**Product**
Wide-stroke pneumatic parallel gripper: two jaws that close on large, light workpieces.

**Who needs it and why**
- Builders of handling gantries and robot cells, who order in small batches and expect spares to fit for years.
- Their workpieces vary in width, and changing grippers costs production time.

**Goals and ratings**
- 60 mm total stroke. Both jaws move together and keep the work centred.
- 45 N per finger at 0.5 MPa, measured 40 mm beyond the finger screws.
- Payload up to 0.46 kg at that pressure.
- 40 cycles a minute, with each jaw moving at about 150 mm/s.
- A fixed workpiece may meet one finger first, at 0.7 MPa. Nothing may bend or loosen.

**Must fit**
- Finger sets laid out for 104 mm between the inner jaw faces when closed, on two M5 screws 25 mm apart, 50 mm below the mounting face.
- Mounting plates with four M5 screws at 70 x 42 mm, a 23 mm centring spigot under 1 mm high and 3 mm dowels 42 mm apart; or two M5 through bolts 75 mm apart.
- Side brackets with two M5 screws 58 mm apart, 9.5 mm below the mounting face.
- Two M5 air fittings on one long side, 44 mm apart, 26 mm below the mounting face.
- 4 mm round magnetic switches, readable from either long side.

**Limits**
- At most 170 mm long closed, 220 mm open and 65 mm wide.
- At most 1 kg, since it rides on an arm.

**Environment**
- Filtered, unoiled air at 0.15 to 0.7 MPa; proof pressure 1.2 MPa.
- -20 to 70 °C, with workshop dust. No greasing in service.

**Business**
- 3,000 a year, middle of the market: price counts, but so does a long life.
- We have the usual resources of a pneumatics maker: machining, grinding, gear cutting, presswork and assembly in house; castings, profiles, mouldings, heat treatment, coatings and standard parts from regular suppliers.

## Design

**1. The hard case is one finger alone**

In normal gripping each finger gives 45 N. When one finger meets a fixed workpiece first, the drive of both jaws lands on it. I take 170 N at 0.7 MPa after friction. It acts 40 mm beyond the finger screws, about 72 mm below the mean height of the rods that carry the jaw, so the moment is 170 x 0.0723 = 12.3 N m. This case sizes the rods and their joints.

**2. Jaws on rods, not on a rail**

A rail under the jaws must reach their open position at all times: 164 mm plus two 13 mm jaws is 190 mm, against 170 mm allowed closed. Rods draw in with the jaws. The body is 90 mm long, which leaves 7 mm to each closed jaw. Each jaw hangs on two rods that run right through the body and, when closed, through clearance holes in the other jaw. The length is 153 mm closed, over the rod tails, and 194 mm open.

**3. A piston for each jaw, a pinion only for timing**

One cylinder driving both jaws would need a bore of about 21 mm for the same thrust, and half of that thrust would cross gear teeth at every grip. Two 16 mm pistons side by side drive one jaw each, and a pinion between two racks keeps them in step.

- With an 8 mm through rod, each piston has π/4 x (16² - 8²) = 151 mm² on both sides: 75 N at 0.5 MPa.
- A 12 mm bore with a 6 mm rod gives only 42 N before friction, so it fails.
- The finger's 64 mm lever over bushes about 62 mm apart loads them with 2.1 times the grip. At a friction of 0.15 a grip of 45 N then takes 45 x 1.31 = 59 N, so 16 N remain for the seals.

**4. Rods and jaw joints**

Each jaw has a 10 mm rack above and an 8 mm piston rod below, both of cold-drawn stainless 303. They share the moment by stiffness, as d⁴: 8.7 N m on the rack and 3.6 N m on the piston rod. Bending is about 105 MPa at the rack's tooth gaps, with the jaw fully open, and just under 80 MPa at the piston rod's spanner flats, against a yield of 325 MPa.

The joints are tighter. A joint opens when the moment exceeds preload times the core radius of its bearing face:

- Rack: 4.2 kN x 2.2 mm = 9.2 N m.
- Piston rod: 2.5 kN x 1.57 mm = 3.9 N m.

Steel washers spread these preloads on the aluminium jaw. Two flats on the rack's neck enter a slot in the jaw and hold the teeth square to the pinion.

**5. Teeth that pass through a bush**

The toothed part of each rack enters a bush at the ends of travel. A flat crest and two bevels therefore sink every tooth edge below the round surface. The top and bottom of the rod, which carry the finger's moment, stay round.

The pinion has module 0.8 and 20 teeth, so 30 mm of jaw travel turns it 215 degrees. If one jaw is blocked, it passes 106 N, or 0.85 N m. Flank pressure is then 0.418 x √(112 x 200,000 / (6.7 x 2.74)) = 460 MPa, which the unhardened racks see only in that case. The axle carries both tooth forces, 211 N, 4.6 mm above its pressed foot: 46 MPa in bending.

**6. Air to four chambers through two ports**

Each port must feed one end of the near cylinder and the opposite end of the far one. Outside pipes would catch on the work. Two 3 mm galleries run in the web between the bores, joined to the cylinder ends by 2 mm drillings. The drilling behind a port feeds both cylinders, so at 150 mm/s its air moves at 2 x 151 x 150 / 3.14 = 14,400 mm/s, or 14.4 m/s, which is slow. The drillings open into shallow undercuts, so the piston seals pass no sharp edge at assembly.

The customer's two hoses are the only air lines. Switches lie in two grooves on each side, and a ring magnet on each piston works them.

**7. Making it at 3,000 a year**

- **Body:** extruded 6063-T6. The die gives the switch grooves, cored bores and long galleries, which would be slow to drill. The cylinders are honed last and the body is anodised.
- **Jaws:** sawn from a stepped 6061-T6 profile, with all holes drilled from the inner face and the nut recesses cut from the outer one. One jaw serves both sides, turned half round.
- **Rods, pistons, magnet seats, covers and rack bushes:** turned from bar. Pistons and magnet seats are brass, which does not screen the magnet.
- **Pinion:** 42CrMo4, hobbed and hardened, on a ground 100Cr6 axle.
- **Pinion cover:** turned from free-cutting steel and plated.
- **Rack washers:** stamped, because their holes are not round.
- **Bumpers and dust rings:** moulded in TPU.
- **Bought:** O-rings, rod seals, lined rod bushes, magnets, circlips, studs, plug balls, round washers, spring washers and locknuts.

**8. Putting it together**

1. Press in the plug balls and rack bushes, and size each pair of bushes in line. Fit the dust rings and press in the axle.
2. Build each piston unit on its rod, own cover first, so that this cover's seal never passes the thread or the spanner flats. Tighten the tail rod to 2 N m.
3. Slide both units in from opposite ends, then fit the other covers and the circlips.
4. Push in the greased racks through a sleeve that holds the dust rings open.
5. Fit washers, jaws, spring washers and locknuts. Hold each rod by its flats.
6. Set the jaws at equal gaps, lower the pinion into mesh, pack it with grease and close its cover.

For service, the pinion comes out through the centring recess. Cylinder seals come out at the ends once the jaws are off.

**9. Check against the brief**

- Stroke and gaps: met, 60 mm, 104 to 164 mm.
- Centring: accuracy not shown. Backlash is 0.06 mm at each of the two meshes; the tolerance from each rack's shoulder to its teeth has to be added.
- Grip of 45 N: to be tested. The estimate leaves 16 N for seal friction.
- Payload of 0.46 kg: to be tested with the customer's pads. At a friction of 0.1, two fingers hold 9 N against 4.5 N of weight at rest.
- 40 cycles a minute at 150 mm/s: to be tested. Two strokes take 0.4 s of the 1.5 s available.
- One finger first: not yet assured. The margins are thin: 8.7 of 9.2 N m at the rack and 3.6 of 3.9 at the piston rod. With the jaws fully open, the clamped piston stack sees about 2.9 of 3.0 N m. Torque-set preload scatters by more than these margins, so the joints can open: they need wider bearing faces or more preload before release.
- Length and width: met, 153 mm closed of 170, 194 mm open of 220, 55 mm wide of 65.
- Mass: about 0.8 kg of 1 kg by estimate, to be weighed.
- Mounting, finger, port and switch interfaces: met in size, with M5 places at 70 x 42, 75 and 58 mm, a 23 mm recess free for 1 mm, dowels 42 mm, finger screws 25 mm and ports 44 mm apart, and 4.3 mm switch grooves on both sides. Switching is to be tested.
- Starting at 0.15 MPa, proof pressure, temperature range, dust and life without greasing: to be tested.
- Price level: not costed.
- Spares that fit for years: not shown; their fits have to be fixed first.

These weak spots stay open:

- The grip fades with the air pressure, so a check valve belongs to the machine; the buyer has yet to confirm it.
- The jaws close to 7 mm from the body, which can pinch a hand; the machine needs a guard, which I must ask the buyer for.
- Only about 0.7 mm of wall remains between a dust ring groove and the circlip groove beside it. That wall lies outside the cover's O-ring and holds no air, but its strength under the circlip's load has to be worked out.

design.py (build123d, millimetres) builds the pieces and their assembly, and ends with product, the parts list, where each made piece names the folder of its shop programs. Its other words: bodies: what moves as one, the first standing still; joins: how the copies of a body hold; joints: a tree, each at 0 in the pose drawn; flexible: thin and springy; stops: copies that meet at the end of a range; couples: gears, screws, belts and cables; order: each copy with the way it comes from, and how far; show: about six seconds of the product at work; stands: false if it is held, hung or bolted down; mounted: what a wall, door or bench holds; part_of: the larger machine; carries: the load of its use; yearly: how many are made in a year; spec: the ratings, loads, sizes and flows of such a product; drives: what moves each axis; tools: tool points with their payload; tolerances: datums, sizes and fits that matter, by piece.

FILE: design.py
from math import acos, cos, degrees, pi, radians, sin, tan

from build123d import *


# ---- Layout: X along the rods, ports toward -Y, mounting face on top
HEIGHT = 58  # mounting face to jaw tips
RACK_DROP, BORE_DROP = 9.5, 26  # rack and cylinder axes, below the mounting face
RACK_Y, BORE_Y = 11.3, 12.5  # the same, from the middle
CLOSED_GAP, STROKE = 104, 60  # between the inner jaw faces; both jaws together
POSE = 3.5
TRAVEL = STROKE / 2
JAW_X = CLOSED_GAP / 2 + POSE
RUNNING_PLAY, PILOT_PLAY = 0.04, 0.02  # of the rods in their bushes; of what centres the piston unit
FINE_EDGE, EDGE, LEAD_IN = 0.2, 0.3, 0.5  # chamfers
RAMP = 30  # degrees, wherever an edge passes a seal or a bush
RAMP_RUN = 1 / tan(radians(RAMP))  # length of a ramp for each mm of its height
DRILL_POINT, JIG_DRILL_POINT, FLAT_POINT = 140, 118, 180

# ---- Metric threads: diameter, pitch
M4, M5, M6 = (4, 0.7), (5, 0.8), (6, 1)
TAP_RUN_OUT = 1.6  # pitches of core hole under a blind thread

# ---- Body; its origin is the middle of the mounting face
BODY_L, BODY_H, BODY_CHAMFER = 90, 39, 0.5
BODY_W = 55
END = BODY_L / 2
SLOT_D, SLOT_NECK, SLOT_SINK, SLOT_FLARE, SLOT_OFFSET = 4.3, 3.4, 3.1, 0.4, 6.2  # grooves for 4 mm round switches
BORE_D = 16  # H7, honed to Ra 0.4 and anodised
CLIP_BORE, CLIP_GROOVE_D, CLIP_GROOVE_W, CLIP_LAND = 17, 17.8, 1.1, 1.2  # DIN 472 17 x 1
CLIP_DEPTH = CLIP_LAND + CLIP_GROOVE_W
UNDERCUT_D, UNDERCUT_RAMP = 17, 14  # the air enters each bore in a shallow vee, where the piston seal clears the holes on its way in
GUIDE_D = 12  # H7, reamed through in one pass
COLLAR_SEAT_D, COLLAR_SEAT_DEPTH = 13.3, 7  # each rack bush passes this freely and stops on its floor
DUST_GROOVE_D, DUST_GROOVE_W, DUST_LAND = 14.4, 3, 2.8
PORT_PITCH, PORT_DEPTH = 44, 4.5  # M5 x 0.8 air ports: the left one closes, the right one opens; flat floors start the cross drill
MOUNT_X, MOUNT_Y, MOUNT_DEPTH = 70, 42, 10  # M5 in the mounting face
THROUGH_PITCH, THROUGH_D = 75, 5.5  # for M5 bolts
SIDE_PITCH, SIDE_DEPTH = 58, 7  # M5 in the back
DOWEL_D, DOWEL_DEPTH, DOWEL_SLOT_L = 3, 3, 4  # hole and slot for ISO 2338 dowels
RECESS_D, RECESS_FREE, RECESS_DEPTH = 23, 1, 4.3  # centring recess
TOP_GROOVE_D, TOP_GROOVE_W = 24.1, 1.3  # DIN 472 23 x 1.2
TOP_CLIP_DEPTH = RECESS_FREE + TOP_GROOVE_W
LID_SEAT_D, LID_MOUTH_D = 22.4, 22.9  # the pinion cover's seat is stepped in, so that its O-ring passes the circlip groove freely
POCKET_D, POCKET_DEPTH = 19, 14.1  # room for the pinion
AXLE_HOLE_D, AXLE_HOLE_DEPTH = 6, 19.7  # H7; the axle is pressed down onto its flat floor
REAM_STOCK, REAM_RUN_OUT = 0.2, 0.6  # the drill is this much smaller and goes this much deeper

# Two galleries run along the web between the cylinders. The upper one joins the right port to the far
# cylinder's left end, the lower one the left port to its right end. Each cross drilling slants away from the
# other circuit and ends on its own gallery's axis: 2.6 mm of wall lie between the galleries, 3 mm or more round the drillings.
GALLERY_D, GALLERY_OFFSET = 3, 2.8
LINK_D, LINK_TILT = 2, 5  # cross drillings, off centre in the floor of each port; they fill a stroke in well under 0.2 s
BALL_D, BALL_SEAT_D = 4, 3.95  # plugs
BALL_WAY_D, BALL_WAY_DEPTH, GALLERY_SEAT_DEPTH = 4.2, 10.5, 15  # gallery plugs lie inboard of the bolt holes
BACK_SEAT_DEPTH, BALL_SINK = 3.6, 0.9  # a ball is driven home with its centre BALL_SINK above the end of its seat

# ---- Jaw; its origin is the middle of the tip's inner edge
JAW_W, JAW_H, JAW_T, TIP_T, TIP_L = 43, 57.5, 13, 9, 19
FINGER_PITCH, FINGER_Z = 25, 8  # M5 for the user's fingers
SPIGOT_HOLE_D, NUT_RECESS_D, NUT_RECESS_DEPTH = 6.2, 15, 5.5
WASHER_RECESS_D = 12.2
KEY_SLOT_L, KEY_SLOT_W, KEY_SLOT_R, KEY_SLOT_DEPTH = 9.2, 6.4, 2, 4.8  # takes the flats of the rack's neck
RACK_PASS_D, ROD_PASS_D, PASS_CHAMFER = 11, 9, 0.7  # the other jaw's tails run through these

# ---- Rods, of cold-drawn bar (EN 10088-3 1.4305+C, yield 325 MPa or more); the origin is the shoulder that bears on the jaw
RACK_SIZE, ROD_SIZE = 10, 8
RACK_D, ROD_D = RACK_SIZE - RUNNING_PLAY, ROD_SIZE - RUNNING_PLAY
ROD_SPAN = 128.5  # shoulder to tail; the tails stay in their seals when open and pass through the other jaw when closed
SPIGOT_L, SPIGOT_THREAD_L, THREAD_CHAMFER = 15, 8.5, 0.7
KEY_PLAY, KEY_BAND = 0.08, 0.02  # of the rack's neck in the jaw's slot; plus or minus on each flat and each flank
NECK_D, NECK_L, NECK_FLATS = 8, 4.5, KEY_SLOT_W - KEY_PLAY  # the rack's neck keys it in the jaw, its teeth square to about a degree
ROOT_D, ROOT_L = 5.7, 1  # undercut at the piston rod's shoulder, for the close bore of its washer
RACK_FLATS, ROD_FLATS, FLATS_L, TAIL_FLATS_L = 9, 7, 5, 4  # for 9 and 7 mm spanners
FLATS_AT = 1.5  # the flats leave the shoulder round
TAIL_CHAMFER = 0.5
SHOULDER_EDGE = 0.1  # leaves the shoulder its bearing face on the washer
STUD_L, STUD_THREAD_DEPTH, STUD_MOUTH = 20, 8, 0.1

# ---- Rack and pinion
MODULE, TEETH, PRESSURE_ANGLE, BACKLASH = 0.8, 20, 20, 0.03
TOOTH_PITCH, PITCH_R = pi * MODULE, MODULE * TEETH / 2
PINION_D = MODULE * (TEETH + 2)
RACK_LINE = RACK_Y - PITCH_R  # from the rack's axis to its pitch line
RACK_GAPS = 16
FIRST_GAP = JAW_X - 3 * TOOTH_PITCH  # from the shoulder
TEETH_AT, TEETH_L = FIRST_GAP - TOOTH_PITCH / 2, RACK_GAPS * TOOTH_PITCH
RELIEF_OVER = 1  # past the teeth at each end, so that the pinion still clears when a bumper gives
RELIEF_AT, RELIEF_L, CREST = TEETH_AT - RELIEF_OVER, TEETH_L + 2 * RELIEF_OVER, RACK_LINE + MODULE
BEVEL, BEVEL_ANGLE = 4.7, 45  # a flat crest and two bevels sink every tooth edge below the journal; the teeth stay 6.7 wide at the pitch line
PINION_FACE, PINION_L, PINION_HUB_D = 8, 9, 10
AXLE_D, AXLE_FOOT_D, AXLE_L = AXLE_HOLE_D - 0.03, AXLE_HOLE_D + 0.03, 16.9  # the pressed foot alone bears the tooth forces
AXLE_FLOOR = AXLE_HOLE_DEPTH + REAM_RUN_OUT
AXLE_FOOT_L, AXLE_TIP_D, AXLE_TAPER_L = AXLE_FLOOR - POCKET_DEPTH, 5.4, 1
LID_D, LID_RIM, LID_NECK_D = 22.3, 0.8, 20.8  # pinion cover
LID_T = RECESS_DEPTH - TOP_CLIP_DEPTH
LID_BOSS_H, LID_HOLE_DEPTH = 0.6, 1.6

# ---- Piston unit
PISTON_D, PISTON_L, STUD_HOLE_D = 15.8, 9, 4.2
ROD_POCKET_D, ROD_POCKET, TAIL_POCKET = ROD_D + PILOT_PLAY, 4.5, 3  # each rod is centred in a bored pocket and bears on its floor
NOSE_D, NOSE_L = 14, 1.5  # lets the air in at the end of the stroke
SEAL_ROOT_D, SEAL_GROOVE_W, SEAL_GROOVE_AT = 12.5, 2.6, 4  # for an O-ring 12 x 2
ROD_RING_D, ROD_RING_W, ROD_RING_AT = 9.6, 1.4, 1.4  # for an O-ring 7.5 x 1 round the piston rod
PILOT_D, PILOT_L = 9.8, 2  # the magnet seat's hub is centred this deep in the piston
SEAT_D, SEAT_L, SEAT_HUB_D, SEAT_HUB_L = 15.4, 6, PILOT_D - PILOT_PLAY, 3.2
MAGNET_D, MAGNET_BORE, MAGNET_T = 15, 10, 3
STACK_L = PISTON_L + SEAT_L
CHAMBER = (TRAVEL + STACK_L) / 2  # from the middle to each bumper
PISTON_AT = CLOSED_GAP / 2 + CHAMBER - STACK_L  # from the shoulder
PISTON_ROD_L = PISTON_AT + ROD_POCKET
TAIL_AT = PISTON_AT + STACK_L - TAIL_POCKET
TAIL_L = ROD_SPAN - TAIL_AT

# ---- Rod cover; its origin is the inner face
BUMPER_D, BUMPER_BORE, BUMPER_T, BUMPER_SUNK = 12.4, 8.8, 3, 2
BUMPER_SLOT_W, BUMPER_SLOT_DEPTH = 1.5, 0.5
BUMPER_RECESS_D, BEAD_D, BEAD_H, BEAD_GROOVE_D, BEAD_GROOVE_W = 12.5, 13.3, 0.8, 13.5, 1  # the bumper's bead snaps into the cover
COVER_X = CHAMBER + BUMPER_T - BUMPER_SUNK
COVER_L = END - CLIP_DEPTH - COVER_X
COVER_PLAY = 0.06  # with room for the anodising and the swell of the pressed bush
COVER_D, FLANGE_D, FLANGE_T = BORE_D - COVER_PLAY, 16.9, 1.5  # the flange seats on the cone that leads the O-rings into the bore
COVER_BORE, WIPER_BORE = 8.4, 10  # behind the rod seal; round its wiping lip
COVER_RING_ROOT_D, COVER_RING_W, COVER_RING_AT = 13.6, 2.1, 7.5  # for an O-ring 13 x 1.5
ROD_SEAL_D, ROD_SEAL_GROOVE_W, ROD_SEAL_AT = 12, 3, 13.5

# ---- Rack bush, solid bronze; its origin is the face of the collar that bears on the body
RACK_BUSH_L, COLLAR_D, COLLAR_T = 14, 12.9, 1  # the length is that under the collar
BUSH_GRIP = 0.04  # of every bush in its seat

# ---- Dust ring
DUST_RING_D, DUST_RING_T, DUST_HEEL_H, DUST_LIP_D, DUST_HEEL_D = 14.6, 2.8, 1.6, 9.5, 10.3  # as moulded
DUST_LIP_T, DUST_WALL_T, DUST_WALL_DRAFT = 0.6, 0.65, 0.1

# ---- Bought parts
ROD_BUSH_D, ROD_BUSH_L = 10, 10  # ISO 3547
WASHER_D, WASHER_BORE, WASHER_T = 12, 6.1, 1.2  # DIN 988 6 x 12
WASHER_PLAY = 0.2  # of the rack's stamped washer, which has the same outside, on the neck
SPRING_WASHER_BORE, SPRING_WASHER_T = 6.4, 0.5  # DIN 137 M6, pressed flat
NUT_FLATS, NUT_H, NUT_HEX_H, NUT_CROWN_D = 10, 6, 4.5, 8  # ISO 7042 M6
STUD_KEY, STUD_KEY_DEPTH = 2, 2.5  # ISO 4026 M4
PISTON_RING, ROD_RING, COVER_RING, LID_RING = (12, 2), (7.5, 1), (13, 1.5), (20.5, 1)  # O-rings: bore, cord
COVER_CLIP, LID_CLIP = (1, 2.1, 3.4, 1.7), (1.2, 2.5, 4, 2)  # DIN 472: thickness, width, lug, eye
ROD_SEAL_W, WIPER_L, SEAL_SQUEEZE = 2.5, 1, 0.2

# ---- Places that repeat
BOTH = (1, -1)
RACK_Z, BORE_Z = HEIGHT - RACK_DROP, HEIGHT - BORE_DROP
CYLINDERS = [(side * BORE_Y, -BORE_DROP) for side in BOTH]  # y, z on the body
GUIDES = [(side * RACK_Y, -RACK_DROP) for side in BOTH]
GALLERIES = [(0, -BORE_DROP + side * GALLERY_OFFSET) for side in BOTH]
PORTS = [(side * PORT_PITCH / 2, -BORE_DROP) for side in BOTH]  # x, z on the body
SWITCH_SLOTS = [(side * (BODY_W / 2 - SLOT_SINK), -BORE_DROP + k * SLOT_OFFSET) for side in BOTH for k in BOTH]  # y, z
FRONT_LINKS = [(up * PORT_PITCH / 2, -1, up) for up in BOTH]  # x, the side drilled from, the gallery reached
BACK_LINKS = [(-x, -side, up) for x, side, up in FRONT_LINKS]
SIDE_HOLES = [(side * SIDE_PITCH / 2, -RACK_DROP) for side in BOTH]
MOUNT_HOLES = [(a * MOUNT_X / 2, b * MOUNT_Y / 2) for a in BOTH for b in BOTH]  # x, y on the body
THROUGH_HOLES = [(side * THROUGH_PITCH / 2, 0) for side in BOTH]
DOWEL_HOLE, DOWEL_SLOT = (0, MOUNT_Y / 2), (0, -MOUNT_Y / 2)
RACK_SEAT, ROD_SEAT = (-RACK_Y, RACK_Z), (BORE_Y, BORE_Z)  # y, z on the jaw
RACK_PASS, ROD_PASS = (RACK_Y, RACK_Z), (-BORE_Y, BORE_Z)
FINGER_HOLES = [(side * FINGER_PITCH / 2, FINGER_Z) for side in BOTH]


def point_length(d, angle=DRILL_POINT):
    """Length of a drill's point."""
    return d / 2 / tan(radians(angle / 2))


def core_depth(thread, depth):
    """Depth of the full core diameter under a blind thread."""
    return depth + TAP_RUN_OUT * thread[1]


def on_link(link, depth):
    """The point on a cross drilling's axis at that depth under the body's side."""
    x, side, up = link
    y = BODY_W / 2 - depth
    return Vector(x, side * y, -BORE_DROP + up * (GALLERY_OFFSET - y * tan(radians(LINK_TILT))))


PORT_FLOOR = core_depth(M5, PORT_DEPTH)
BACK_FLOOR = BACK_SEAT_DEPTH + REAM_RUN_OUT + point_length(BALL_SEAT_D - REAM_STOCK)
BACK_SEATS = [(link[0], on_link(link, BACK_FLOOR).Z) for link in BACK_LINKS]  # x, z; each seat's cone centres the cross drill
CROSS_DRILLINGS = [(on_link(link, floor - 1), on_link(link, BODY_W / 2)) for links, floor in ((FRONT_LINKS, PORT_FLOOR), (BACK_LINKS, BACK_FLOOR)) for link in links]  # from, to


def half_section(points, at=Plane.XY):
    """A sketch of (diameter, z) corners, beside the z axis of the plane at."""
    with BuildSketch(Plane(at.origin, x_dir=at.x_dir, z_dir=-at.y_dir)) as sketch:
        Polygon(*[(d / 2, z) for d, z in points], align=None)
    return sketch.sketch


def turned(*points):
    """Adds a turned shape about Z."""
    revolve(half_section(points), Axis.Z)


def bore(mouth, inward, *points):
    """Cuts a round hole of (diameter, depth) corners."""
    d, depth = points[-1]
    floor = [(0, depth)] if d else []
    revolve(half_section([(0, 0), *points, *floor], Plane(mouth, z_dir=inward)), Axis(mouth, inward), mode=Mode.SUBTRACT)


def groove(d0, d1, z, width):
    """Cuts a ring groove about Z."""
    revolve(half_section([(d0, z), (d1, z), (d1, z + width), (d0, z + width)]), Axis.Z, mode=Mode.SUBTRACT)


def mouth_of(d, size=EDGE):
    return [(d + 2 * size, 0), (d, size)]


def drilled_end(d, depth, angle=DRILL_POINT):
    return [(d, depth), (0, depth + point_length(d, angle))]


def tapped(thread, depth, sink=EDGE, point=DRILL_POINT):
    """Corners of a blind tapped hole."""
    d, core = thread[0], thread[0] - thread[1]
    return [*mouth_of(d, sink), (d, depth), (core, depth), *drilled_end(core, core_depth(thread, depth), point)]


def reamed_end(d, depth, point=DRILL_POINT):
    """Corners at the bottom of a blind reamed hole."""
    return [(d, depth), (d - REAM_STOCK, depth), *drilled_end(d - REAM_STOCK, depth + REAM_RUN_OUT, point)]


def body_outline(grooved=True):
    """The extruded outline across X, with or without its four switch grooves."""
    with BuildSketch() as outline:
        Rectangle(BODY_W, BODY_H, align=(Align.CENTER, Align.MAX))
        chamfer(outline.vertices(), BODY_CHAMFER)
        for side in BOTH if grooved else ():
            with Locations(*[Location((side * BODY_W / 2, -BORE_DROP + k * SLOT_OFFSET), 90 * side) for k in BOTH]):
                Rectangle(SLOT_NECK, SLOT_SINK, align=(Align.CENTER, Align.MIN), mode=Mode.SUBTRACT)
                Trapezoid(SLOT_NECK + 2 * SLOT_FLARE, SLOT_FLARE, 45, align=(Align.CENTER, Align.MIN), mode=Mode.SUBTRACT)
                with Locations((0, SLOT_SINK)):
                    Circle(SLOT_D / 2, mode=Mode.SUBTRACT)
    return outline.sketch


def make_body():
    with BuildPart() as body:
        extrude(Plane.YZ * body_outline(grooved=False), END, both=True)
        chamfer(body.faces().filter_by(Axis.X).edges(), FINE_EDGE)
        extrude(Plane.YZ * body_outline(), END, both=True, mode=Mode.INTERSECT)
        # through bores: cylinders, rack guides, air galleries
        with BuildSketch(Plane.YZ):
            for places, d in ((CYLINDERS, BORE_D), (GUIDES, GUIDE_D), (GALLERIES, GALLERY_D)):
                with Locations(*places):
                    Circle(d / 2)
        extrude(amount=END, both=True, mode=Mode.SUBTRACT)
        # both ends: cover seats with circlip grooves, air undercuts, collar seats behind dust ring grooves, ball seats
        seat, dust_end = CLIP_DEPTH + FLANGE_T, DUST_LAND + DUST_GROOVE_W
        inlet, flank = END - PORT_PITCH / 2, (UNDERCUT_D - BORE_D) / 2 / tan(radians(UNDERCUT_RAMP))
        for end in BOTH:
            inward = (-end, 0, 0)
            for y, z in CYLINDERS:
                bore((end * END, y, z), inward, *mouth_of(CLIP_BORE), (CLIP_BORE, CLIP_LAND), (CLIP_GROOVE_D, CLIP_LAND), (CLIP_GROOVE_D, CLIP_DEPTH),
                     (CLIP_BORE, CLIP_DEPTH), (CLIP_BORE, seat), (FLANGE_D, seat), (BORE_D, seat + (FLANGE_D - BORE_D) / 2 * RAMP_RUN),
                     (BORE_D, inlet - flank), (UNDERCUT_D, inlet), (BORE_D, inlet + flank))
            for y, z in GUIDES:
                bore((end * END, y, z), inward, *mouth_of(COLLAR_SEAT_D), (COLLAR_SEAT_D, DUST_LAND), (DUST_GROOVE_D, DUST_LAND), (DUST_GROOVE_D, dust_end), (COLLAR_SEAT_D, dust_end),
                     (COLLAR_SEAT_D, COLLAR_SEAT_DEPTH), (GUIDE_D + 2 * FINE_EDGE, COLLAR_SEAT_DEPTH), (GUIDE_D, COLLAR_SEAT_DEPTH + FINE_EDGE * RAMP_RUN))
            for y, z in SWITCH_SLOTS:
                bore((end * END, y, z), inward, (SLOT_D + 2 * EDGE, 0), (0, SLOT_D / 2 + EDGE))
            for y, z in GALLERIES:
                bore((end * END, y, z), inward, (BALL_WAY_D, 0), (BALL_WAY_D, BALL_WAY_DEPTH), (BALL_SEAT_D, BALL_WAY_DEPTH + point_length(BALL_WAY_D - BALL_SEAT_D)),
                     *reamed_end(BALL_SEAT_D, GALLERY_SEAT_DEPTH))
        # mounting face: centring recess, seat for the pinion cover, pinion pocket, axle hole
        down = (0, 0, -1)
        bore((0, 0, 0), down, *mouth_of(RECESS_D), (RECESS_D, RECESS_FREE), (TOP_GROOVE_D, RECESS_FREE), (TOP_GROOVE_D, TOP_CLIP_DEPTH),
             (LID_SEAT_D, TOP_CLIP_DEPTH), (LID_SEAT_D, RECESS_DEPTH), (POCKET_D, RECESS_DEPTH), (POCKET_D, POCKET_DEPTH),
             (AXLE_HOLE_D + 2 * EDGE, POCKET_DEPTH), (AXLE_HOLE_D, POCKET_DEPTH + EDGE), *reamed_end(AXLE_HOLE_D, AXLE_HOLE_DEPTH, FLAT_POINT))
        # one cone leads the O-ring into the seat and the pinion into its pocket
        bore((0, 0, -TOP_CLIP_DEPTH), down, (LID_MOUTH_D, 0), (POCKET_D, (LID_MOUTH_D - POCKET_D) / 2 * RAMP_RUN))
        # mounting face: tapped holes, bolt holes, dowel hole and slot
        for x, y in MOUNT_HOLES:
            bore((x, y, 0), down, *tapped(M5, MOUNT_DEPTH))
        for x, y in THROUGH_HOLES:
            bore((x, y, 0), down, *mouth_of(THROUGH_D), (THROUGH_D, BODY_H))
        bore((*DOWEL_HOLE, 0), down, *mouth_of(DOWEL_D), *reamed_end(DOWEL_D, DOWEL_DEPTH))
        with BuildSketch():
            with Locations(DOWEL_SLOT):
                SlotOverall(DOWEL_SLOT_L, DOWEL_D, rotation=90)
        extrude(amount=-DOWEL_DEPTH, mode=Mode.SUBTRACT)
        # front: air ports; back: side mounting holes and ball seats
        for x, z in PORTS:
            bore((x, -BODY_W / 2, z), (0, 1, 0), *tapped(M5, PORT_DEPTH, point=FLAT_POINT))
        for x, z in SIDE_HOLES:
            bore((x, BODY_W / 2, z), (0, -1, 0), *tapped(M5, SIDE_DEPTH))
        for x, z in BACK_SEATS:
            bore((x, BODY_W / 2, z), (0, -1, 0), *mouth_of(BALL_SEAT_D), *reamed_end(BALL_SEAT_D, BACK_SEAT_DEPTH))
        # cross drillings through each cylinder end into its gallery
        for start, stop in CROSS_DRILLINGS:
            bore(start, stop - start, (LINK_D, 0), *drilled_end(LINK_D, (stop - start).length, JIG_DRILL_POINT))
    return body.part


JAW_OUTLINE = [(0, 0), (TIP_T, 0), (TIP_T, TIP_L), (JAW_T, TIP_L), (JAW_T, JAW_H), (0, JAW_H)]  # x, z


def jaw_section():
    """The stepped profile of the jaw, across Y."""
    with BuildSketch() as outline:
        Polygon(*JAW_OUTLINE, align=None)
        chamfer([v for v in outline.vertices() if (round(v.X, 1), round(v.Y, 1)) != (TIP_T, TIP_L)], EDGE)
    return outline.sketch


def make_jaw():
    with BuildPart() as jaw:
        extrude(Plane.XZ * jaw_section(), JAW_W / 2, both=True)
        sides = jaw.faces().filter_by(Axis.Y)
        chamfer(sides.edges(), FINE_EDGE)
        outward, floor = (1, 0, 0), JAW_T - NUT_RECESS_DEPTH
        # two seats, each with a recess for the seating washer inside and for the nut outside
        for y, z in (RACK_SEAT, ROD_SEAT):
            bore((0, y, z), outward, *mouth_of(WASHER_RECESS_D), (WASHER_RECESS_D, WASHER_T), (SPIGOT_HOLE_D + 2 * EDGE, WASHER_T), (SPIGOT_HOLE_D, WASHER_T + EDGE),
                 (SPIGOT_HOLE_D, floor), (NUT_RECESS_D, floor), (NUT_RECESS_D, JAW_T - EDGE), (NUT_RECESS_D + 2 * EDGE, JAW_T))
        # the slot that keys the rack, with its lead-in
        for grown, depth, taper in ((0, KEY_SLOT_DEPTH - WASHER_T, 0), (EDGE, EDGE, 45)):
            with BuildSketch(Plane.YZ.offset(WASHER_T)):
                with Locations(RACK_SEAT):
                    RectangleRounded(KEY_SLOT_L + 2 * grown, KEY_SLOT_W + 2 * grown, KEY_SLOT_R + grown)
            extrude(amount=depth, taper=taper, mode=Mode.SUBTRACT)
        # two passages for the other jaw's tails
        for (y, z), d in ((RACK_PASS, RACK_PASS_D), (ROD_PASS, ROD_PASS_D)):
            bore((0, y, z), outward, *mouth_of(d, PASS_CHAMFER), (d, JAW_T - EDGE), (d + 2 * EDGE, JAW_T))
        for y, z in FINGER_HOLES:
            bore((0, y, z), outward, *mouth_of(M5[0]), (M5[0], TIP_T - EDGE), (M5[0] + 2 * EDGE, TIP_T))
    return jaw.part


THREAD_END = [(0, SPIGOT_L), (M6[0] - 2 * THREAD_CHAMFER, SPIGOT_L), (M6[0], SPIGOT_L - THREAD_CHAMFER)]
RACK_NECK = [(M6[0], NECK_L), (NECK_D - 2 * EDGE, NECK_L), (NECK_D, NECK_L - EDGE), (NECK_D, 0)]
ROD_ROOT = [(M6[0], ROOT_L), (ROOT_D, ROOT_L / 2), (ROOT_D, 0)]


def shoulder(d):
    return [(d - 2 * SHOULDER_EDGE, 0), (d, -SHOULDER_EDGE)]


def ramped_end(d, z, size):
    """Corners at a lower end that is led into a seal or a seat."""
    return [(d, z + size * RAMP_RUN), (d - 2 * size, z), (0, z)]


def spanner_flats(across, z, length):
    """Cuts two flats, square to Y, from z down."""
    with Locations(*[(0, side * (across + RACK_SIZE) / 2, z - length / 2) for side in BOTH]):
        Box(RACK_SIZE, RACK_SIZE, length, mode=Mode.SUBTRACT)


def ramped_flat(angle, height, z, length):
    """Cuts a flat at that height from the axis and that angle from +X, from z down, with a ramp at each end."""
    with BuildSketch(Plane.XZ.rotated((0, 0, angle))) as sketch:
        Polygon((height, z), (height, z - length), (height + 1, z - length - RAMP_RUN), (height + 1, z + RAMP_RUN), align=None)
    extrude(sketch.sketch, RACK_SIZE / 2, both=True, mode=Mode.SUBTRACT)


def make_rack():
    with BuildPart() as rack:
        turned(*THREAD_END, *RACK_NECK, *shoulder(RACK_D), *ramped_end(RACK_D, -ROD_SPAN, TAIL_CHAMFER))
        spanner_flats(NECK_FLATS, NECK_L, NECK_L)
        spanner_flats(RACK_FLATS, -FLATS_AT, FLATS_L)
        # the toothed length is relieved, so that only the smooth two thirds of the rod touch its bushes
        for angle, height in ((0, CREST), (BEVEL_ANGLE, BEVEL), (-BEVEL_ANGLE, BEVEL)):
            ramped_flat(angle, height, -RELIEF_AT, RELIEF_L)
        # the tooth gaps open toward +X
        half, slope, deep = (TOOTH_PITCH / 2 + BACKLASH) / 2, tan(radians(PRESSURE_ANGLE)), 1.25 * MODULE
        with BuildSketch(Plane.XZ):
            with Locations(*[(RACK_LINE, -FIRST_GAP - k * TOOTH_PITCH) for k in range(RACK_GAPS)]):
                Polygon((-deep, deep * slope - half), (deep, -deep * slope - half), (deep, deep * slope + half), (-deep, half - deep * slope), align=None)
        extrude(amount=RACK_SIZE / 2, both=True, mode=Mode.SUBTRACT)
    return rack.part


def rack_washer_hole():
    """The neck's section with play; the rack's shoulder bears above and below its flats."""
    with BuildSketch() as hole:
        Circle((NECK_D + WASHER_PLAY) / 2)
        Rectangle(WASHER_D, KEY_SLOT_W + WASHER_PLAY, mode=Mode.INTERSECT)
        fillet(hole.vertices(), WASHER_T / 2)
    return hole.sketch


def make_rack_washer():
    with BuildPart() as washer:
        Cylinder(WASHER_D / 2, WASHER_T, align=(Align.CENTER, Align.CENTER, Align.MIN))
        extrude(rack_washer_hole(), WASHER_T, mode=Mode.SUBTRACT)
    return washer.part


def make_piston_rod():
    with BuildPart() as rod:
        turned(*THREAD_END, *ROD_ROOT, *shoulder(ROD_D), *ramped_end(ROD_D, -PISTON_ROD_L, EDGE))
        bore((0, 0, -PISTON_ROD_L), (0, 0, 1), *tapped(M4, STUD_THREAD_DEPTH, STUD_MOUTH))
        spanner_flats(ROD_FLATS, -FLATS_AT, FLATS_L)
    return rod.part


def make_tail_rod():
    """The origin is the end that bears on the magnet seat."""
    with BuildPart() as rod:
        turned((0, 0), (ROD_D - 2 * EDGE, 0), (ROD_D, -EDGE * RAMP_RUN), *ramped_end(ROD_D, -TAIL_L, TAIL_CHAMFER))
        bore((0, 0, 0), (0, 0, -1), *tapped(M4, STUD_THREAD_DEPTH, STUD_MOUTH))
        for side in BOTH:
            ramped_flat(side * 90, ROD_FLATS / 2, TAIL_FLATS_L - TAIL_L, TAIL_FLATS_L)
    return rod.part


def make_piston():
    """The origin is the face that meets the bumper."""
    with BuildPart() as piston:
        turned((0, 0), (NOSE_D - 2 * EDGE, 0), (NOSE_D, -EDGE), (NOSE_D, -NOSE_L), (PISTON_D - 2 * EDGE, -NOSE_L), (PISTON_D, -NOSE_L - EDGE),
               (PISTON_D, EDGE - PISTON_L), (PISTON_D - 2 * EDGE, -PISTON_L), (0, -PISTON_L))
        groove(SEAL_ROOT_D, BORE_D, -SEAL_GROOVE_AT - SEAL_GROOVE_W, SEAL_GROOVE_W)
        bore((0, 0, 0), (0, 0, -1), *mouth_of(ROD_POCKET_D), (ROD_POCKET_D, ROD_POCKET), (STUD_HOLE_D, ROD_POCKET), (STUD_HOLE_D, PISTON_L))
        groove(STUD_HOLE_D, ROD_RING_D, -ROD_RING_AT - ROD_RING_W, ROD_RING_W)
        bore((0, 0, -PISTON_L), (0, 0, 1), *mouth_of(PILOT_D), (PILOT_D, PILOT_L))
    return piston.part


def make_magnet_seat():
    """The origin is level with the piston's back; the hub goes on into the piston and bears on the floor there."""
    with BuildPart() as seat:
        turned((0, PILOT_L), (SEAT_HUB_D - 2 * EDGE, PILOT_L), (SEAT_HUB_D, PILOT_L - EDGE), (SEAT_HUB_D, -SEAT_HUB_L), (SEAT_D, -SEAT_HUB_L), (SEAT_D, NOSE_L - SEAT_L),
               (NOSE_D, NOSE_L - SEAT_L), (NOSE_D, EDGE - SEAT_L), (NOSE_D - 2 * EDGE, -SEAT_L), (0, -SEAT_L))
        bore((0, 0, -SEAT_L), (0, 0, 1), *mouth_of(ROD_POCKET_D), (ROD_POCKET_D, TAIL_POCKET), (STUD_HOLE_D, TAIL_POCKET), (STUD_HOLE_D, SEAT_L + PILOT_L))
    return seat.part


COVER_OUTSIDE = [(COVER_D - 2 * LEAD_IN, 0), (COVER_D, LEAD_IN), (COVER_D, COVER_L - FLANGE_T - (FLANGE_D - COVER_D) / 2 * RAMP_RUN), (FLANGE_D, COVER_L - FLANGE_T)]


def make_rod_cover():
    with BuildPart() as cover:
        turned((0, 0), *COVER_OUTSIDE, (FLANGE_D, COVER_L - FINE_EDGE), (FLANGE_D - 2 * FINE_EDGE, COVER_L), (0, COVER_L))
        bush_end = BUMPER_SUNK + ROD_BUSH_L
        bore((0, 0, 0), (0, 0, 1), *mouth_of(BUMPER_RECESS_D), (BUMPER_RECESS_D, BUMPER_SUNK), (ROD_BUSH_D + 2 * EDGE, BUMPER_SUNK), (ROD_BUSH_D, BUMPER_SUNK + EDGE),
             (ROD_BUSH_D, bush_end), (COVER_BORE, bush_end), (COVER_BORE, COVER_L))
        bore((0, 0, COVER_L), (0, 0, -1), *mouth_of(WIPER_BORE), (WIPER_BORE, COVER_L - ROD_SEAL_AT - ROD_SEAL_GROOVE_W))
        groove(ROD_BUSH_D, BEAD_GROOVE_D, BUMPER_SUNK - BEAD_GROOVE_W, BEAD_GROOVE_W)
        groove(COVER_RING_ROOT_D, BORE_D, COVER_RING_AT, COVER_RING_W)
        groove(ROD_SIZE, ROD_SEAL_D, ROD_SEAL_AT, ROD_SEAL_GROOVE_W)
    return cover.part


def tooth_flank(side):
    """Points of one involute flank, from the base circle to the tip, of the tooth on +X."""
    alpha = radians(PRESSURE_ANGLE)
    base = PITCH_R * cos(alpha)
    at_base = (TOOTH_PITCH / 2 - BACKLASH) / (2 * PITCH_R) + tan(alpha) - alpha
    points = []
    for k in range(7):
        r = base + (PINION_D / 2 - base) * (k / 6) ** 1.5
        roll = acos(base / r)
        angle = side * (at_base - tan(roll) + roll)
        points.append(Vector(r * cos(angle), r * sin(angle)))
    return points


def make_pinion():
    """The origin is the middle of the face width."""
    with BuildPart() as pinion:
        with BuildSketch():
            with BuildLine():
                root = PITCH_R - 1.25 * MODULE
                for k in range(TEETH):
                    angle, step = k * 360 / TEETH, 360 / TEETH
                    rising, falling = ([p.rotate(Axis.Z, angle) for p in tooth_flank(side)] for side in (-1, 1))
                    Spline(*rising)
                    ThreePointArc(rising[-1], Vector(PINION_D / 2, 0).rotate(Axis.Z, angle), falling[-1])
                    Spline(*falling[::-1])
                    ThreePointArc(falling[0], Vector(root, 0).rotate(Axis.Z, angle + step / 2), rising[0].rotate(Axis.Z, step))
            make_face()
        extrude(amount=PINION_FACE / 2, both=True)
        # the tooth ends are chamfered to slide into mesh
        for side in BOTH:
            face, inner, outer = side * PINION_FACE / 2, PINION_D - 2 * LEAD_IN, PINION_D + 2 * LEAD_IN
            revolve(half_section([(inner, face), (outer, face), (outer, face - side * 2 * LEAD_IN)]), Axis.Z, mode=Mode.SUBTRACT)
        Cylinder(PINION_HUB_D / 2, PINION_L)
        bore((0, 0, PINION_L / 2), (0, 0, -1), *mouth_of(AXLE_HOLE_D), (AXLE_HOLE_D, PINION_L - EDGE), (AXLE_HOLE_D + 2 * EDGE, PINION_L))
    return pinion.part


def make_pinion_axle():
    with BuildPart() as axle:
        turned((0, 0), (AXLE_TIP_D, 0), (AXLE_FOOT_D, AXLE_TAPER_L), (AXLE_FOOT_D, AXLE_FOOT_L), (AXLE_D, AXLE_FOOT_L),
               (AXLE_D, AXLE_L - EDGE), (AXLE_D - 2 * EDGE, AXLE_L), (0, AXLE_L))
    return axle.part


def make_pinion_cover():
    """The origin is the face that lies on the floor of the recess."""
    with BuildPart() as lid:
        turned((0, -LID_BOSS_H), (PINION_HUB_D, -LID_BOSS_H), (PINION_HUB_D, 0), (LID_D - 2 * EDGE, 0), (LID_D, EDGE), (LID_D, LID_RIM),
               (LID_NECK_D, LID_RIM), (LID_NECK_D, LID_T), (0, LID_T))
        bore((0, 0, -LID_BOSS_H), (0, 0, 1), *mouth_of(AXLE_HOLE_D), (AXLE_HOLE_D, LID_HOLE_DEPTH))
    return lid.part


def make_rack_bush():
    d = GUIDE_D + BUSH_GRIP
    with BuildPart() as bush:
        turned((0, COLLAR_T), (COLLAR_D, COLLAR_T), (COLLAR_D, 0), (d, 0), *ramped_end(d, -RACK_BUSH_L, EDGE))
        length = COLLAR_T + RACK_BUSH_L
        bore((0, 0, COLLAR_T), (0, 0, -1), *mouth_of(RACK_SIZE), (RACK_SIZE, length - EDGE), (RACK_SIZE + 2 * EDGE, length))
    return bush.part


def make_bumper():
    with BuildPart() as bumper:
        Cylinder(BUMPER_D / 2, BUMPER_T, align=(Align.CENTER, Align.CENTER, Align.MIN))
        Cylinder(BEAD_D / 2, BEAD_H, align=(Align.CENTER, Align.CENTER, Align.MIN))
        Hole(BUMPER_BORE / 2)
        # four slots let the air reach the whole piston face
        with Locations((0, 0, BUMPER_T)), PolarLocations(BUMPER_D / 2, 4, 45):
            Box(BUMPER_D / 2, BUMPER_SLOT_W, 2 * BUMPER_SLOT_DEPTH, mode=Mode.SUBTRACT)
    return bumper.part


def make_dust_ring():
    """The wiping lip points to +Z, out of the body."""
    wall_d = DUST_RING_D - 2 * DUST_WALL_T
    with BuildPart() as wiper:
        turned((DUST_HEEL_D, 0), (DUST_RING_D, 0), (DUST_RING_D, DUST_RING_T), (wall_d, DUST_RING_T), (wall_d - 2 * DUST_WALL_DRAFT, DUST_HEEL_H),
               (DUST_HEEL_D + 2 * DUST_LIP_T, DUST_HEEL_H), (DUST_LIP_D + 2 * DUST_LIP_T, DUST_RING_T), (DUST_LIP_D, DUST_RING_T), (DUST_HEEL_D, DUST_HEEL_H))
    return wiper.part


# ---- Bought parts, to their sizes
def ring(d, bore_d, height):
    with BuildPart() as part:
        Cylinder(d / 2, height, align=(Align.CENTER, Align.CENTER, Align.MIN))
        Hole(bore_d / 2)
    return part.part


def make_rod_bush():
    bore_d, d, length = ROD_SIZE, ROD_BUSH_D + BUSH_GRIP, ROD_BUSH_L
    with BuildPart() as part:
        turned((bore_d, 0), (d - 2 * EDGE, 0), (d, 2 * EDGE), (d, length - 2 * EDGE), (d - 2 * EDGE, length), (bore_d, length))
    return part.part


def o_ring(bore_d, cord):
    with BuildPart() as part:
        Torus((bore_d + cord) / 2, cord / 2)
    return part.part


def circlip(groove_d, thickness, width, lug, eye):
    """DIN 472, as it sits in its groove; the gap is on +Y."""
    r, gap, shift = groove_d / 2, 24, width / 5  # gap: degrees to each side
    with BuildPart() as clip:
        with BuildSketch():
            Circle(r)
            with Locations((0, shift)):
                Circle(r - width + shift, mode=Mode.SUBTRACT)
            Polygon((0, 0), *[(side * 2 * r * sin(radians(gap)), 2 * r * cos(radians(gap))) for side in BOTH], align=None, mode=Mode.SUBTRACT)
            with PolarLocations(r - lug / 2 - EDGE, 2, 90 - gap, 2 * gap, endpoint=True):
                Circle(lug / 2)
                Circle(eye / 2, mode=Mode.SUBTRACT)
        extrude(amount=thickness)
    return clip.part


def make_rod_seal():
    """A seal-wiper: the lips of its U point to -Z, toward the air; its wiping lip points out of the cover."""
    inner, outer, middle, lip = ROD_SIZE - 2 * SEAL_SQUEEZE, ROD_SEAL_D + 2 * SEAL_SQUEEZE, (ROD_SIZE + ROD_SEAL_D) / 2, 1.4
    with BuildPart() as seal:
        turned((inner, 0), (inner + lip, 0), (middle, ROD_SEAL_W / 2), (outer - lip, 0), (outer, 0), (ROD_SEAL_D - SEAL_SQUEEZE, ROD_SEAL_W),
               (ROD_SIZE + lip, ROD_SEAL_W), (inner + lip / 2, ROD_SEAL_W + WIPER_L), (inner, ROD_SEAL_W + WIPER_L), (ROD_SIZE + SEAL_SQUEEZE, ROD_SEAL_W))
    return seal.part


def make_nut():
    with BuildPart() as nut:
        with BuildSketch():
            RegularPolygon(NUT_FLATS / 2, 6, major_radius=False)
        extrude(amount=NUT_H)
        over, rise = 1.2 * NUT_FLATS, 0.1 * NUT_FLATS * tan(radians(30))
        revolve(half_section([(M6[0], 0), (NUT_FLATS, 0), (over, rise), (over, NUT_HEX_H - rise), (NUT_FLATS - 2 * FINE_EDGE, NUT_HEX_H),
                              (NUT_CROWN_D, NUT_H), (M6[0], NUT_H)]), Axis.Z, mode=Mode.INTERSECT)
    return nut.part


def make_stud():
    with BuildPart() as stud:
        Cylinder(M4[0] / 2, STUD_L, align=(Align.CENTER, Align.CENTER, Align.MAX))
        chamfer(stud.edges().filter_by(GeomType.CIRCLE).sort_by(Axis.Z)[0], LEAD_IN)
        with BuildSketch():
            RegularPolygon(STUD_KEY / 2, 6, major_radius=False)
        extrude(amount=-STUD_KEY_DEPTH, mode=Mode.SUBTRACT)
    return stud.part


def make_ball():
    with BuildPart() as ball:
        Sphere(BALL_D / 2)
    return ball.part


# ---- Places in the product. The right half turned half round about Z is the left half.
HALVES = [Location(), Rot(0, 0, 180)]


def along(x, spots):
    """Places whose Z points out along the rods: each (y, z) of spots on the right half, then on the left."""
    return [half * Pos(x, y, z) * Location(Plane.YZ) for half in HALVES for y, z in spots]


def on_rod(back):
    """Places on both piston rods, so far behind the shoulder."""
    return along(JAW_X - back, [ROD_SEAT])


def in_cover(z):
    return along(COVER_X + z, [(y, HEIGHT + h) for y, h in CYLINDERS])


def in_guide(x):
    return along(x, [(y, HEIGHT + h) for y, h in GUIDES])


def on_jaw(x):
    return along(JAW_X + x, [RACK_SEAT, ROD_SEAT])

if __name__ == "__main__":
    jaw, rack, piston_rod, tail_rod, stud = make_jaw(), make_rack(), make_piston_rod(), make_tail_rod(), make_stud()
    piston, magnet_seat, piston_seal, rod_cover, rod_seal = make_piston(), make_magnet_seat(), o_ring(*PISTON_RING), make_rod_cover(), make_rod_seal()
    bumper, dust_ring, nut, ball = make_bumper(), make_dust_ring(), make_nut(), make_ball()
    magnet, rod_ring, cover_ring = ring(MAGNET_D, MAGNET_BORE, MAGNET_T), o_ring(*ROD_RING), o_ring(*COVER_RING)
    rack_bush, rod_bush = make_rack_bush(), make_rod_bush()
    rack_washer, washer, spring_washer = make_rack_washer(), ring(WASHER_D, WASHER_BORE, WASHER_T), ring(WASHER_D, SPRING_WASHER_BORE, SPRING_WASHER_T)
    cover_clip, top_clip = circlip(CLIP_GROOVE_D, *COVER_CLIP), circlip(TOP_GROOVE_D, *LID_CLIP)
    lid_z, nut_floor = HEIGHT - RECESS_DEPTH, JAW_T - NUT_RECESS_DEPTH
    plugs = [*along(END - GALLERY_SEAT_DEPTH + BALL_SINK, [(y, HEIGHT + z) for y, z in GALLERIES]),
             *[Pos(x, BODY_W / 2 - BACK_SEAT_DEPTH + BALL_SINK, HEIGHT + z) for x, z in BACK_SEATS]]

    assembly = Compound(children=[
        Pos(0, 0, HEIGHT) * make_body(),  # Body-1
        *[place * ball for place in plugs],  # Plug ball
        *[place * rack_bush for place in in_guide(END - COLLAR_SEAT_DEPTH)],  # Rack bush
        *[place * dust_ring for place in in_guide(END - DUST_LAND - DUST_GROOVE_W)],  # Dust ring
        *[place * rod_cover for place in in_cover(0)],  # Rod cover
        *[place * rod_bush for place in in_cover(BUMPER_SUNK)],  # Rod bush
        *[place * rod_seal for place in in_cover(ROD_SEAL_AT + ROD_SEAL_GROOVE_W - ROD_SEAL_W)],  # Rod seal
        *[place * cover_ring for place in in_cover(COVER_RING_AT + COVER_RING_W / 2)],  # Cover O-ring
        *[place * Rot(180, 0, 0) * bumper for place in in_cover(BUMPER_SUNK)],  # Bumper
        *[place * Rot(0, 0, 180) * cover_clip for place in in_cover(COVER_L)],  # Cover circlip
        Pos(0, 0, HEIGHT - AXLE_FLOOR) * make_pinion_axle(),  # Pinion axle-1
        Pos(0, 0, RACK_Z) * Rot(0, 0, 90) * make_pinion(),  # Pinion-1
        Pos(0, 0, lid_z) * make_pinion_cover(),  # Pinion cover-1
        Pos(0, 0, lid_z + (LID_RIM + LID_T) / 2) * o_ring(*LID_RING),  # Pinion O-ring-1
        Pos(0, 0, lid_z + LID_T) * Rot(0, 0, -90) * top_clip,  # Pinion circlip-1
        *[half * Pos(JAW_X, 0, 0) * jaw for half in HALVES],  # Jaw
        *[place * rack for place in along(JAW_X, [RACK_SEAT])],  # Rack
        *[place * piston_rod for place in on_rod(0)],  # Piston rod
        *[place * piston for place in on_rod(PISTON_AT)],  # Piston
        *[place * piston_seal for place in on_rod(PISTON_AT + SEAL_GROOVE_AT + SEAL_GROOVE_W / 2)],  # Piston seal
        *[place * rod_ring for place in on_rod(PISTON_AT + ROD_RING_AT + ROD_RING_W / 2)],  # Piston O-ring
        *[place * magnet for place in on_rod(PISTON_AT + PISTON_L + MAGNET_T)],  # Magnet
        *[place * magnet_seat for place in on_rod(PISTON_AT + PISTON_L)],  # Magnet seat
        *[place * Rot(180, 0, 0) * stud for place in on_rod((PISTON_ROD_L + TAIL_AT + STUD_L) / 2)],  # Joining stud
        *[place * Rot(0, 0, 90) * tail_rod for place in on_rod(TAIL_AT)],  # Tail rod
        *[place * rack_washer for place in along(JAW_X, [RACK_SEAT])],  # Rack washer
        *[place * washer for place in on_rod(0)],  # Seating washer
        *[place * spring_washer for place in on_jaw(nut_floor)],  # Spring washer
        *[place * nut for place in on_jaw(nut_floor + SPRING_WASHER_T)],  # Locknut
    ])


def moving(k):
    """The copies that move with jaw k: 1 is the right one, 2 the left."""
    single = ("Jaw", "Rack", "Piston rod", "Piston", "Piston seal", "Piston O-ring", "Magnet", "Magnet seat", "Joining stud", "Tail rod", "Rack washer", "Seating washer")
    return [f"{name}-{k}" for name in single] + [f"{name}-{n}" for name in ("Spring washer", "Locknut") for n in (2 * k - 1, 2 * k)]


def put(names, way, travel):
    return {"put": [names] if isinstance(names, str) else names, "from": list(way), "travel": travel}


def at_both_ends(name, travel):
    """Two steps for a piece of which each end of the product has two."""
    return [put([f"{name}-{n}", f"{name}-{n + 1}"], (way, 0, 0), travel) for n, way in ((1, 1), (3, -1))]


def piston_unit(k, out, cover):
    """Built on the piston rod from its inner end, the rod's own cover first: that seal never passes the thread, the shoulder or the flats."""
    on = lambda *names: [put(f"{name}-{k}", (-out, 0, 0), 30) for name in names]
    rings = {"group": f"piston {k}", "steps": [{"put": [f"Piston-{k}"]}, put(f"Piston O-ring-{k}", (out, 0, 0), 10), *on("Piston seal")]}
    return {"group": f"piston unit {k}", "steps": [{"put": [f"Piston rod-{k}"]}, cover_unit(cover, out), put(f"@cover unit {cover}", (-out, 0, 0), 55), *on("Joining stud"),
                                                   rings, put(f"@piston {k}", (-out, 0, 0), 30), *on("Magnet", "Magnet seat", "Tail rod")]}


def cover_unit(k, out):
    inside = [put(f"{name}-{k}", (-out, 0, 0), 22) for name in ("Rod bush", "Bumper", "Cover O-ring")]
    return {"group": f"cover unit {k}", "steps": [{"put": [f"Rod cover-{k}"]}, put(f"Rod seal-{k}", (out, 0, 0), 10), *inside]}


def thread_of(thread, male, z0, z1):
    return {"male": male, "d": thread[0], "pitch": thread[1], "from": [0, 0, z0], "to": [0, 0, z1]}


SATIN, BRIGHT, RUBBER = "#cfd1d2 satin anodised aluminium", "polished stainless steel", "black rubber"
UP, JAW_RANGE = (0, 0, 1), [-POSE, TRAVEL - POSE]
GRIP_FORCE, RATED_BAR, MOST_BAR, FINGER_L = 45, 5, 7, 40  # N a finger at RATED_BAR and FINGER_L
PEAK_FORCE = GRIP_FORCE * MOST_BAR / RATED_BAR
PISTON_FORCE = round(pi / 4 * (BORE_D**2 - ROD_SIZE**2) * RATED_BAR / 10)
ONE_FINGER_FORCE = 170  # both pistons at MOST_BAR, less friction, on the finger that meets a fixed workpiece first
PAYLOAD_KG = 0.46  # a tenth of the grip force
SPIGOT_THREAD = thread_of(M6, True, SPIGOT_L, SPIGOT_L - SPIGOT_THREAD_L)

# Supply: filtered air at 1.5 to 7 bar from the user's 5/2 valve. There is no wiring; reed switches for the grooves are sold apart.
# Greased for life at assembly with lithium-soap mineral grease, NLGI 2, for NBR and -20 to 70 C; the air needs no oil.
# The grip fades with the pressure, and the jaws close to 7 mm from the body: check valves and a guard belong to the machine.
product = {
    "name": "Wide-stroke pneumatic parallel gripper, 16 mm bore, 60 mm stroke",
    "yearly": 3000,
    "pieces": {
        "Body": {"folder": "body", "material": "aluminium 6063-T6", "finish": SATIN},
        "Jaw": {"folder": "jaw", "material": "aluminium 6061-T6", "finish": SATIN},
        "Rack": {"folder": "rack", "material": "stainless steel 303", "finish": BRIGHT, "threads": [SPIGOT_THREAD]},
        "Piston rod": {"folder": "piston_rod", "material": "stainless steel 303", "finish": BRIGHT,
                       "threads": [SPIGOT_THREAD, thread_of(M4, False, -PISTON_ROD_L, STUD_THREAD_DEPTH - PISTON_ROD_L)]},
        "Tail rod": {"folder": "tail_rod", "material": "stainless steel 303", "finish": BRIGHT, "threads": [thread_of(M4, False, 0, -STUD_THREAD_DEPTH)]},
        "Piston": {"folder": "piston", "material": "brass C360", "finish": "brass"},
        "Magnet seat": {"folder": "magnet_seat", "material": "brass C360", "finish": "brass"},
        "Rod cover": {"folder": "rod_cover", "material": "aluminium 6061-T6", "finish": SATIN},
        "Pinion": {"folder": "pinion", "material": "alloy steel 42CrMo4", "finish": "blackened steel"},
        "Pinion axle": {"folder": "pinion_axle", "material": "bearing steel 100Cr6", "finish": "steel"},
        "Pinion cover": {"folder": "pinion_cover", "material": "free-cutting steel 11SMnPb30", "finish": "nickel"},
        "Rack washer": {"folder": "rack_washer", "material": "steel C45", "finish": "nickel"},
        "Bumper": {"folder": "bumper", "material": "TPU", "finish": "#d9b44a plastic"},
        "Dust ring": {"folder": "dust_ring", "material": "TPU", "finish": "black plastic"},
        "Rack bush": {"folder": "rack_bush", "material": "phosphor bronze", "finish": "bronze"},
        "Rod bush": {"bought": "wrapped plain bush ISO 3547 8x10x10, steel-backed, acetal-lined", "material": "steel", "finish": "bronze", "grams": 2},
        "Piston seal": {"bought": "ORING {}x{}".format(*PISTON_RING), "material": "rubber NBR", "finish": RUBBER},
        "Rod seal": {"bought": "pneumatic rod seal-wiper 8x12x3.5 NBR, with sealing lip and wiping lip", "material": "rubber NBR", "finish": RUBBER, "grams": 0.2},
        "Cover O-ring": {"bought": "ORING {}x{}".format(*COVER_RING), "material": "rubber NBR", "finish": RUBBER},
        "Piston O-ring": {"bought": "ORING {}x{}".format(*ROD_RING), "material": "rubber NBR", "finish": RUBBER},
        "Pinion O-ring": {"bought": "ORING {}x{}".format(*LID_RING), "material": "rubber NBR", "finish": RUBBER},
        "Magnet": {"bought": "NdFeB ring magnet 15x10x3, axially magnetised", "material": "NdFeB", "finish": "nickel", "grams": 2.2},
        "Cover circlip": {"bought": "internal circlip DIN 472 17x1", "material": "spring steel", "finish": "nickel", "grams": 0.7, "flexible": True},
        "Pinion circlip": {"bought": "internal circlip DIN 472 23x1.2", "material": "spring steel", "finish": "nickel", "grams": 1.3, "flexible": True},
        "Joining stud": {"bought": f"ISO4026 M4x{STUD_L}", "finish": "stainless steel"},
        "Plug ball": {"bought": f"BALL {BALL_D}", "finish": "stainless steel"},
        "Seating washer": {"bought": "hardened support washer DIN 988 6x12x1.2", "material": "spring steel", "finish": "nickel", "grams": 0.8},
        "Spring washer": {"bought": "DIN137 M6", "finish": "nickel"},
        "Locknut": {"bought": "all-metal prevailing torque hexagon nut M6, ISO 7042", "material": "steel", "finish": "nickel", "grams": 2.4, "threads": [thread_of(M6, False, 0, NUT_H)]},
    },
    "bodies": {"frame": ["Body-1"], "right jaw": moving(1), "left jaw": moving(2), "pinion": ["Pinion-1"]},
    "joins": [
        *[[f"Plug ball-{k}", "Body-1", "press"] for k in range(1, 7)],
        *[[f"Rack bush-{k}", "Body-1", "press"] for k in range(1, 5)],
        ["Pinion axle-1", "Body-1", "press"],
        *[[f"{name}-{k}", f"Rod cover-{k}", how] for name, how in (("Rod bush", "press"), ("Bumper", "snap")) for k in range(1, 5)],
        # anaerobic thread locker on both ends of each stud
        *[[f"Joining stud-{k}", f"{name}-{k}", "glue"] for name in ("Piston rod", "Tail rod") for k in (1, 2)],
    ],
    "joints": [
        {"name": "left jaw", "type": "slide", "on": "frame", "moves": "left jaw", "at": [0, -BORE_Y, BORE_Z], "axis": [-1, 0, 0], "range": JAW_RANGE},
        {"name": "pinion", "type": "hinge", "on": "frame", "moves": "pinion", "at": [0, 0, RACK_Z], "axis": UP},
        {"name": "right jaw", "type": "slide", "on": "frame", "moves": "right jaw", "at": [0, BORE_Y, BORE_Z], "axis": [1, 0, 0], "range": JAW_RANGE},
    ],
    # Both pistons drive and the pinion only keeps them in step
    "couples": [
        {"follows": "pinion", "drive": "left jaw", "ratio": degrees(1 / PITCH_R), "between": ["Pinion-1", "Rack-2"]},
        {"follows": "right jaw", "drive": "pinion", "ratio": radians(PITCH_R), "between": ["Rack-1", "Pinion-1"]},
    ],
    "stops": [
        {"joint": "left jaw", "at": JAW_RANGE[0], "between": ["Magnet seat-2", "Bumper-2"]},
        {"joint": "left jaw", "at": JAW_RANGE[1], "between": ["Piston-2", "Bumper-3"]},
        {"joint": "right jaw", "at": JAW_RANGE[0], "between": ["Magnet seat-1", "Bumper-4"]},
        {"joint": "right jaw", "at": JAW_RANGE[1], "between": ["Piston-1", "Bumper-1"]},
    ],
    # Each piston has 151 mm2 on both sides: 75 N at 5 bar, of which 45 N reach a 40 mm finger.
    "drives": [{"joint": joint, "by": ["Body-1", f"Piston-{k}"], "rated": GRIP_FORCE, "peak": PEAK_FORCE, "speed": 150}
               for k, joint in ((2, "left jaw"), (1, "right jaw"))],
    # The work hangs midway between both jaws
    "tools": [{"on": "Body-1", "at": [0, 0, FINGER_Z], "payload_kg": PAYLOAD_KG}],
    "carries": [{"on": ["Jaw-1", "Jaw-2"], "newtons": round(9.81 * PAYLOAD_KG, 1)}],
    "order": [
        {"put": ["Body-1"]},
        *at_both_ends("Plug ball", 20), put(["Plug ball-5", "Plug ball-6"], (0, 1, 0), 8),
        # the bushes are pressed home to their collars, and each pair is then sized in line by one mandrel
        *at_both_ends("Rack bush", 25), *at_both_ends("Dust ring", 10), put("Pinion axle-1", UP, 25),
        # bores, rods, all bushes and all seals get a film of grease, and the room between the lips of each rod seal is filled;
        # each tail rod is tightened to 2 N m (2.5 kN), which keeps the stack shut up to 3 N m of bending
        piston_unit(1, 1, cover=1), put("@piston unit 1", (1, 0, 0), 125),
        piston_unit(2, -1, cover=3), put("@piston unit 2", (-1, 0, 0), 125),
        *[step for k, out in ((2, 1), (4, -1)) for step in (cover_unit(k, out), put(f"@cover unit {k}", (out, 0, 0), 55))],
        *at_both_ends("Cover circlip", 35),
        # the racks go in with their teeth full of grease, through a split sleeve that holds the dust ring's lip open and ends at the bush
        put("Rack-1", (1, 0, 0), 125), put("Rack-2", (-1, 0, 0), 125),
        *[put([f"Rack washer-{k}", f"Seating washer-{k}"], (out, 0, 0), 20) for k, out in ((1, 1), (2, -1))],
        put("Jaw-1", (1, 0, 0), 25), put("Jaw-2", (-1, 0, 0), 25),
        # with the rod held by its flats, each nut is tightened beyond its measured run-down torque: by 4.7 N m (4.2 kN) on a rack and
        # 2.8 N m (2.5 kN) on a piston rod. The joints stay shut up to 9.2 and 3.9 N m; one finger alone puts 8.7 and 3.6 N m on them
        *at_both_ends("Spring washer", 15), *at_both_ends("Locknut", 15),
        # with both jaws at equal gaps the pinion goes into mesh on its greased axle; 1 g of grease is packed round it
        put("Pinion-1", UP, 20),
        # the greased O-ring is stretched onto the cover's neck, and a flat pad pushes both home together
        {"group": "pinion cover unit", "steps": [{"put": ["Pinion cover-1"]}, put("Pinion O-ring-1", UP, 10)]},
        put("@pinion cover unit", UP, 20), put("Pinion circlip-1", UP, 20),
    ],
    "show": [{"move": {"left jaw": to}, "seconds": seconds} for to, seconds in
             ((JAW_RANGE[1], 1.2), (TRAVEL / 3, 0.8), (TRAVEL / 3, 0.8), (JAW_RANGE[1], 0.8), (JAW_RANGE[0], 1.4), (0, 0.6))],
    # The rack's flats and the flanks of the jaw's slot each get a finish pass in one set-up, so that the neck always enters
    "tolerances": {
        "Jaw": {"general": "ISO 2768-mK", "features": [{"at": [(WASHER_T + KEY_SLOT_DEPTH) / 2, -RACK_Y, RACK_Z + side * KEY_SLOT_W / 2], "place": KEY_BAND} for side in BOTH]},
        "Rack": {"general": "ISO 2768-mK", "features": [{"at": [0, side * NECK_FLATS / 2, NECK_L / 2], "place": KEY_BAND} for side in BOTH]},
    },
    "stands": False,
    "mounted": ["Body-1"],
    "part_of": "robot arm or handling gantry",
    "spec": {
        "size": [2 * (ROD_SPAN - JAW_X), BODY_W, HEIGHT],
        "grams": 800,
        "mates": [["Body-1", "M5"], ["Jaw-1", "M5"], ["Jaw-2", "M5"]],
        "work": [{"drive": "left jaw", "by": "fluid", "out": "right jaw", "travel": TRAVEL, "newtons": GRIP_FORCE, "rated": PISTON_FORCE}],
        "loads": [{"in": "Body-1", "bar": MOST_BAR},
                  *[{"on": f"Jaw-{k}", "newtons": ONE_FINGER_FORCE, "way": [out, 0, 0], "at": [out * JAW_X, 0, FINGER_Z - FINGER_L]} for k, out in ((1, 1), (2, -1))]],
        "flows": [{"of": "air", "bar": MOST_BAR, "in": [x, PORT_DEPTH / 2 - BODY_W / 2, BORE_Z], "out": [-x, BORE_Y + (BORE_D + ROD_SIZE) / 4, BORE_Z], "bore": 1} for x, _ in PORTS],
    },
}
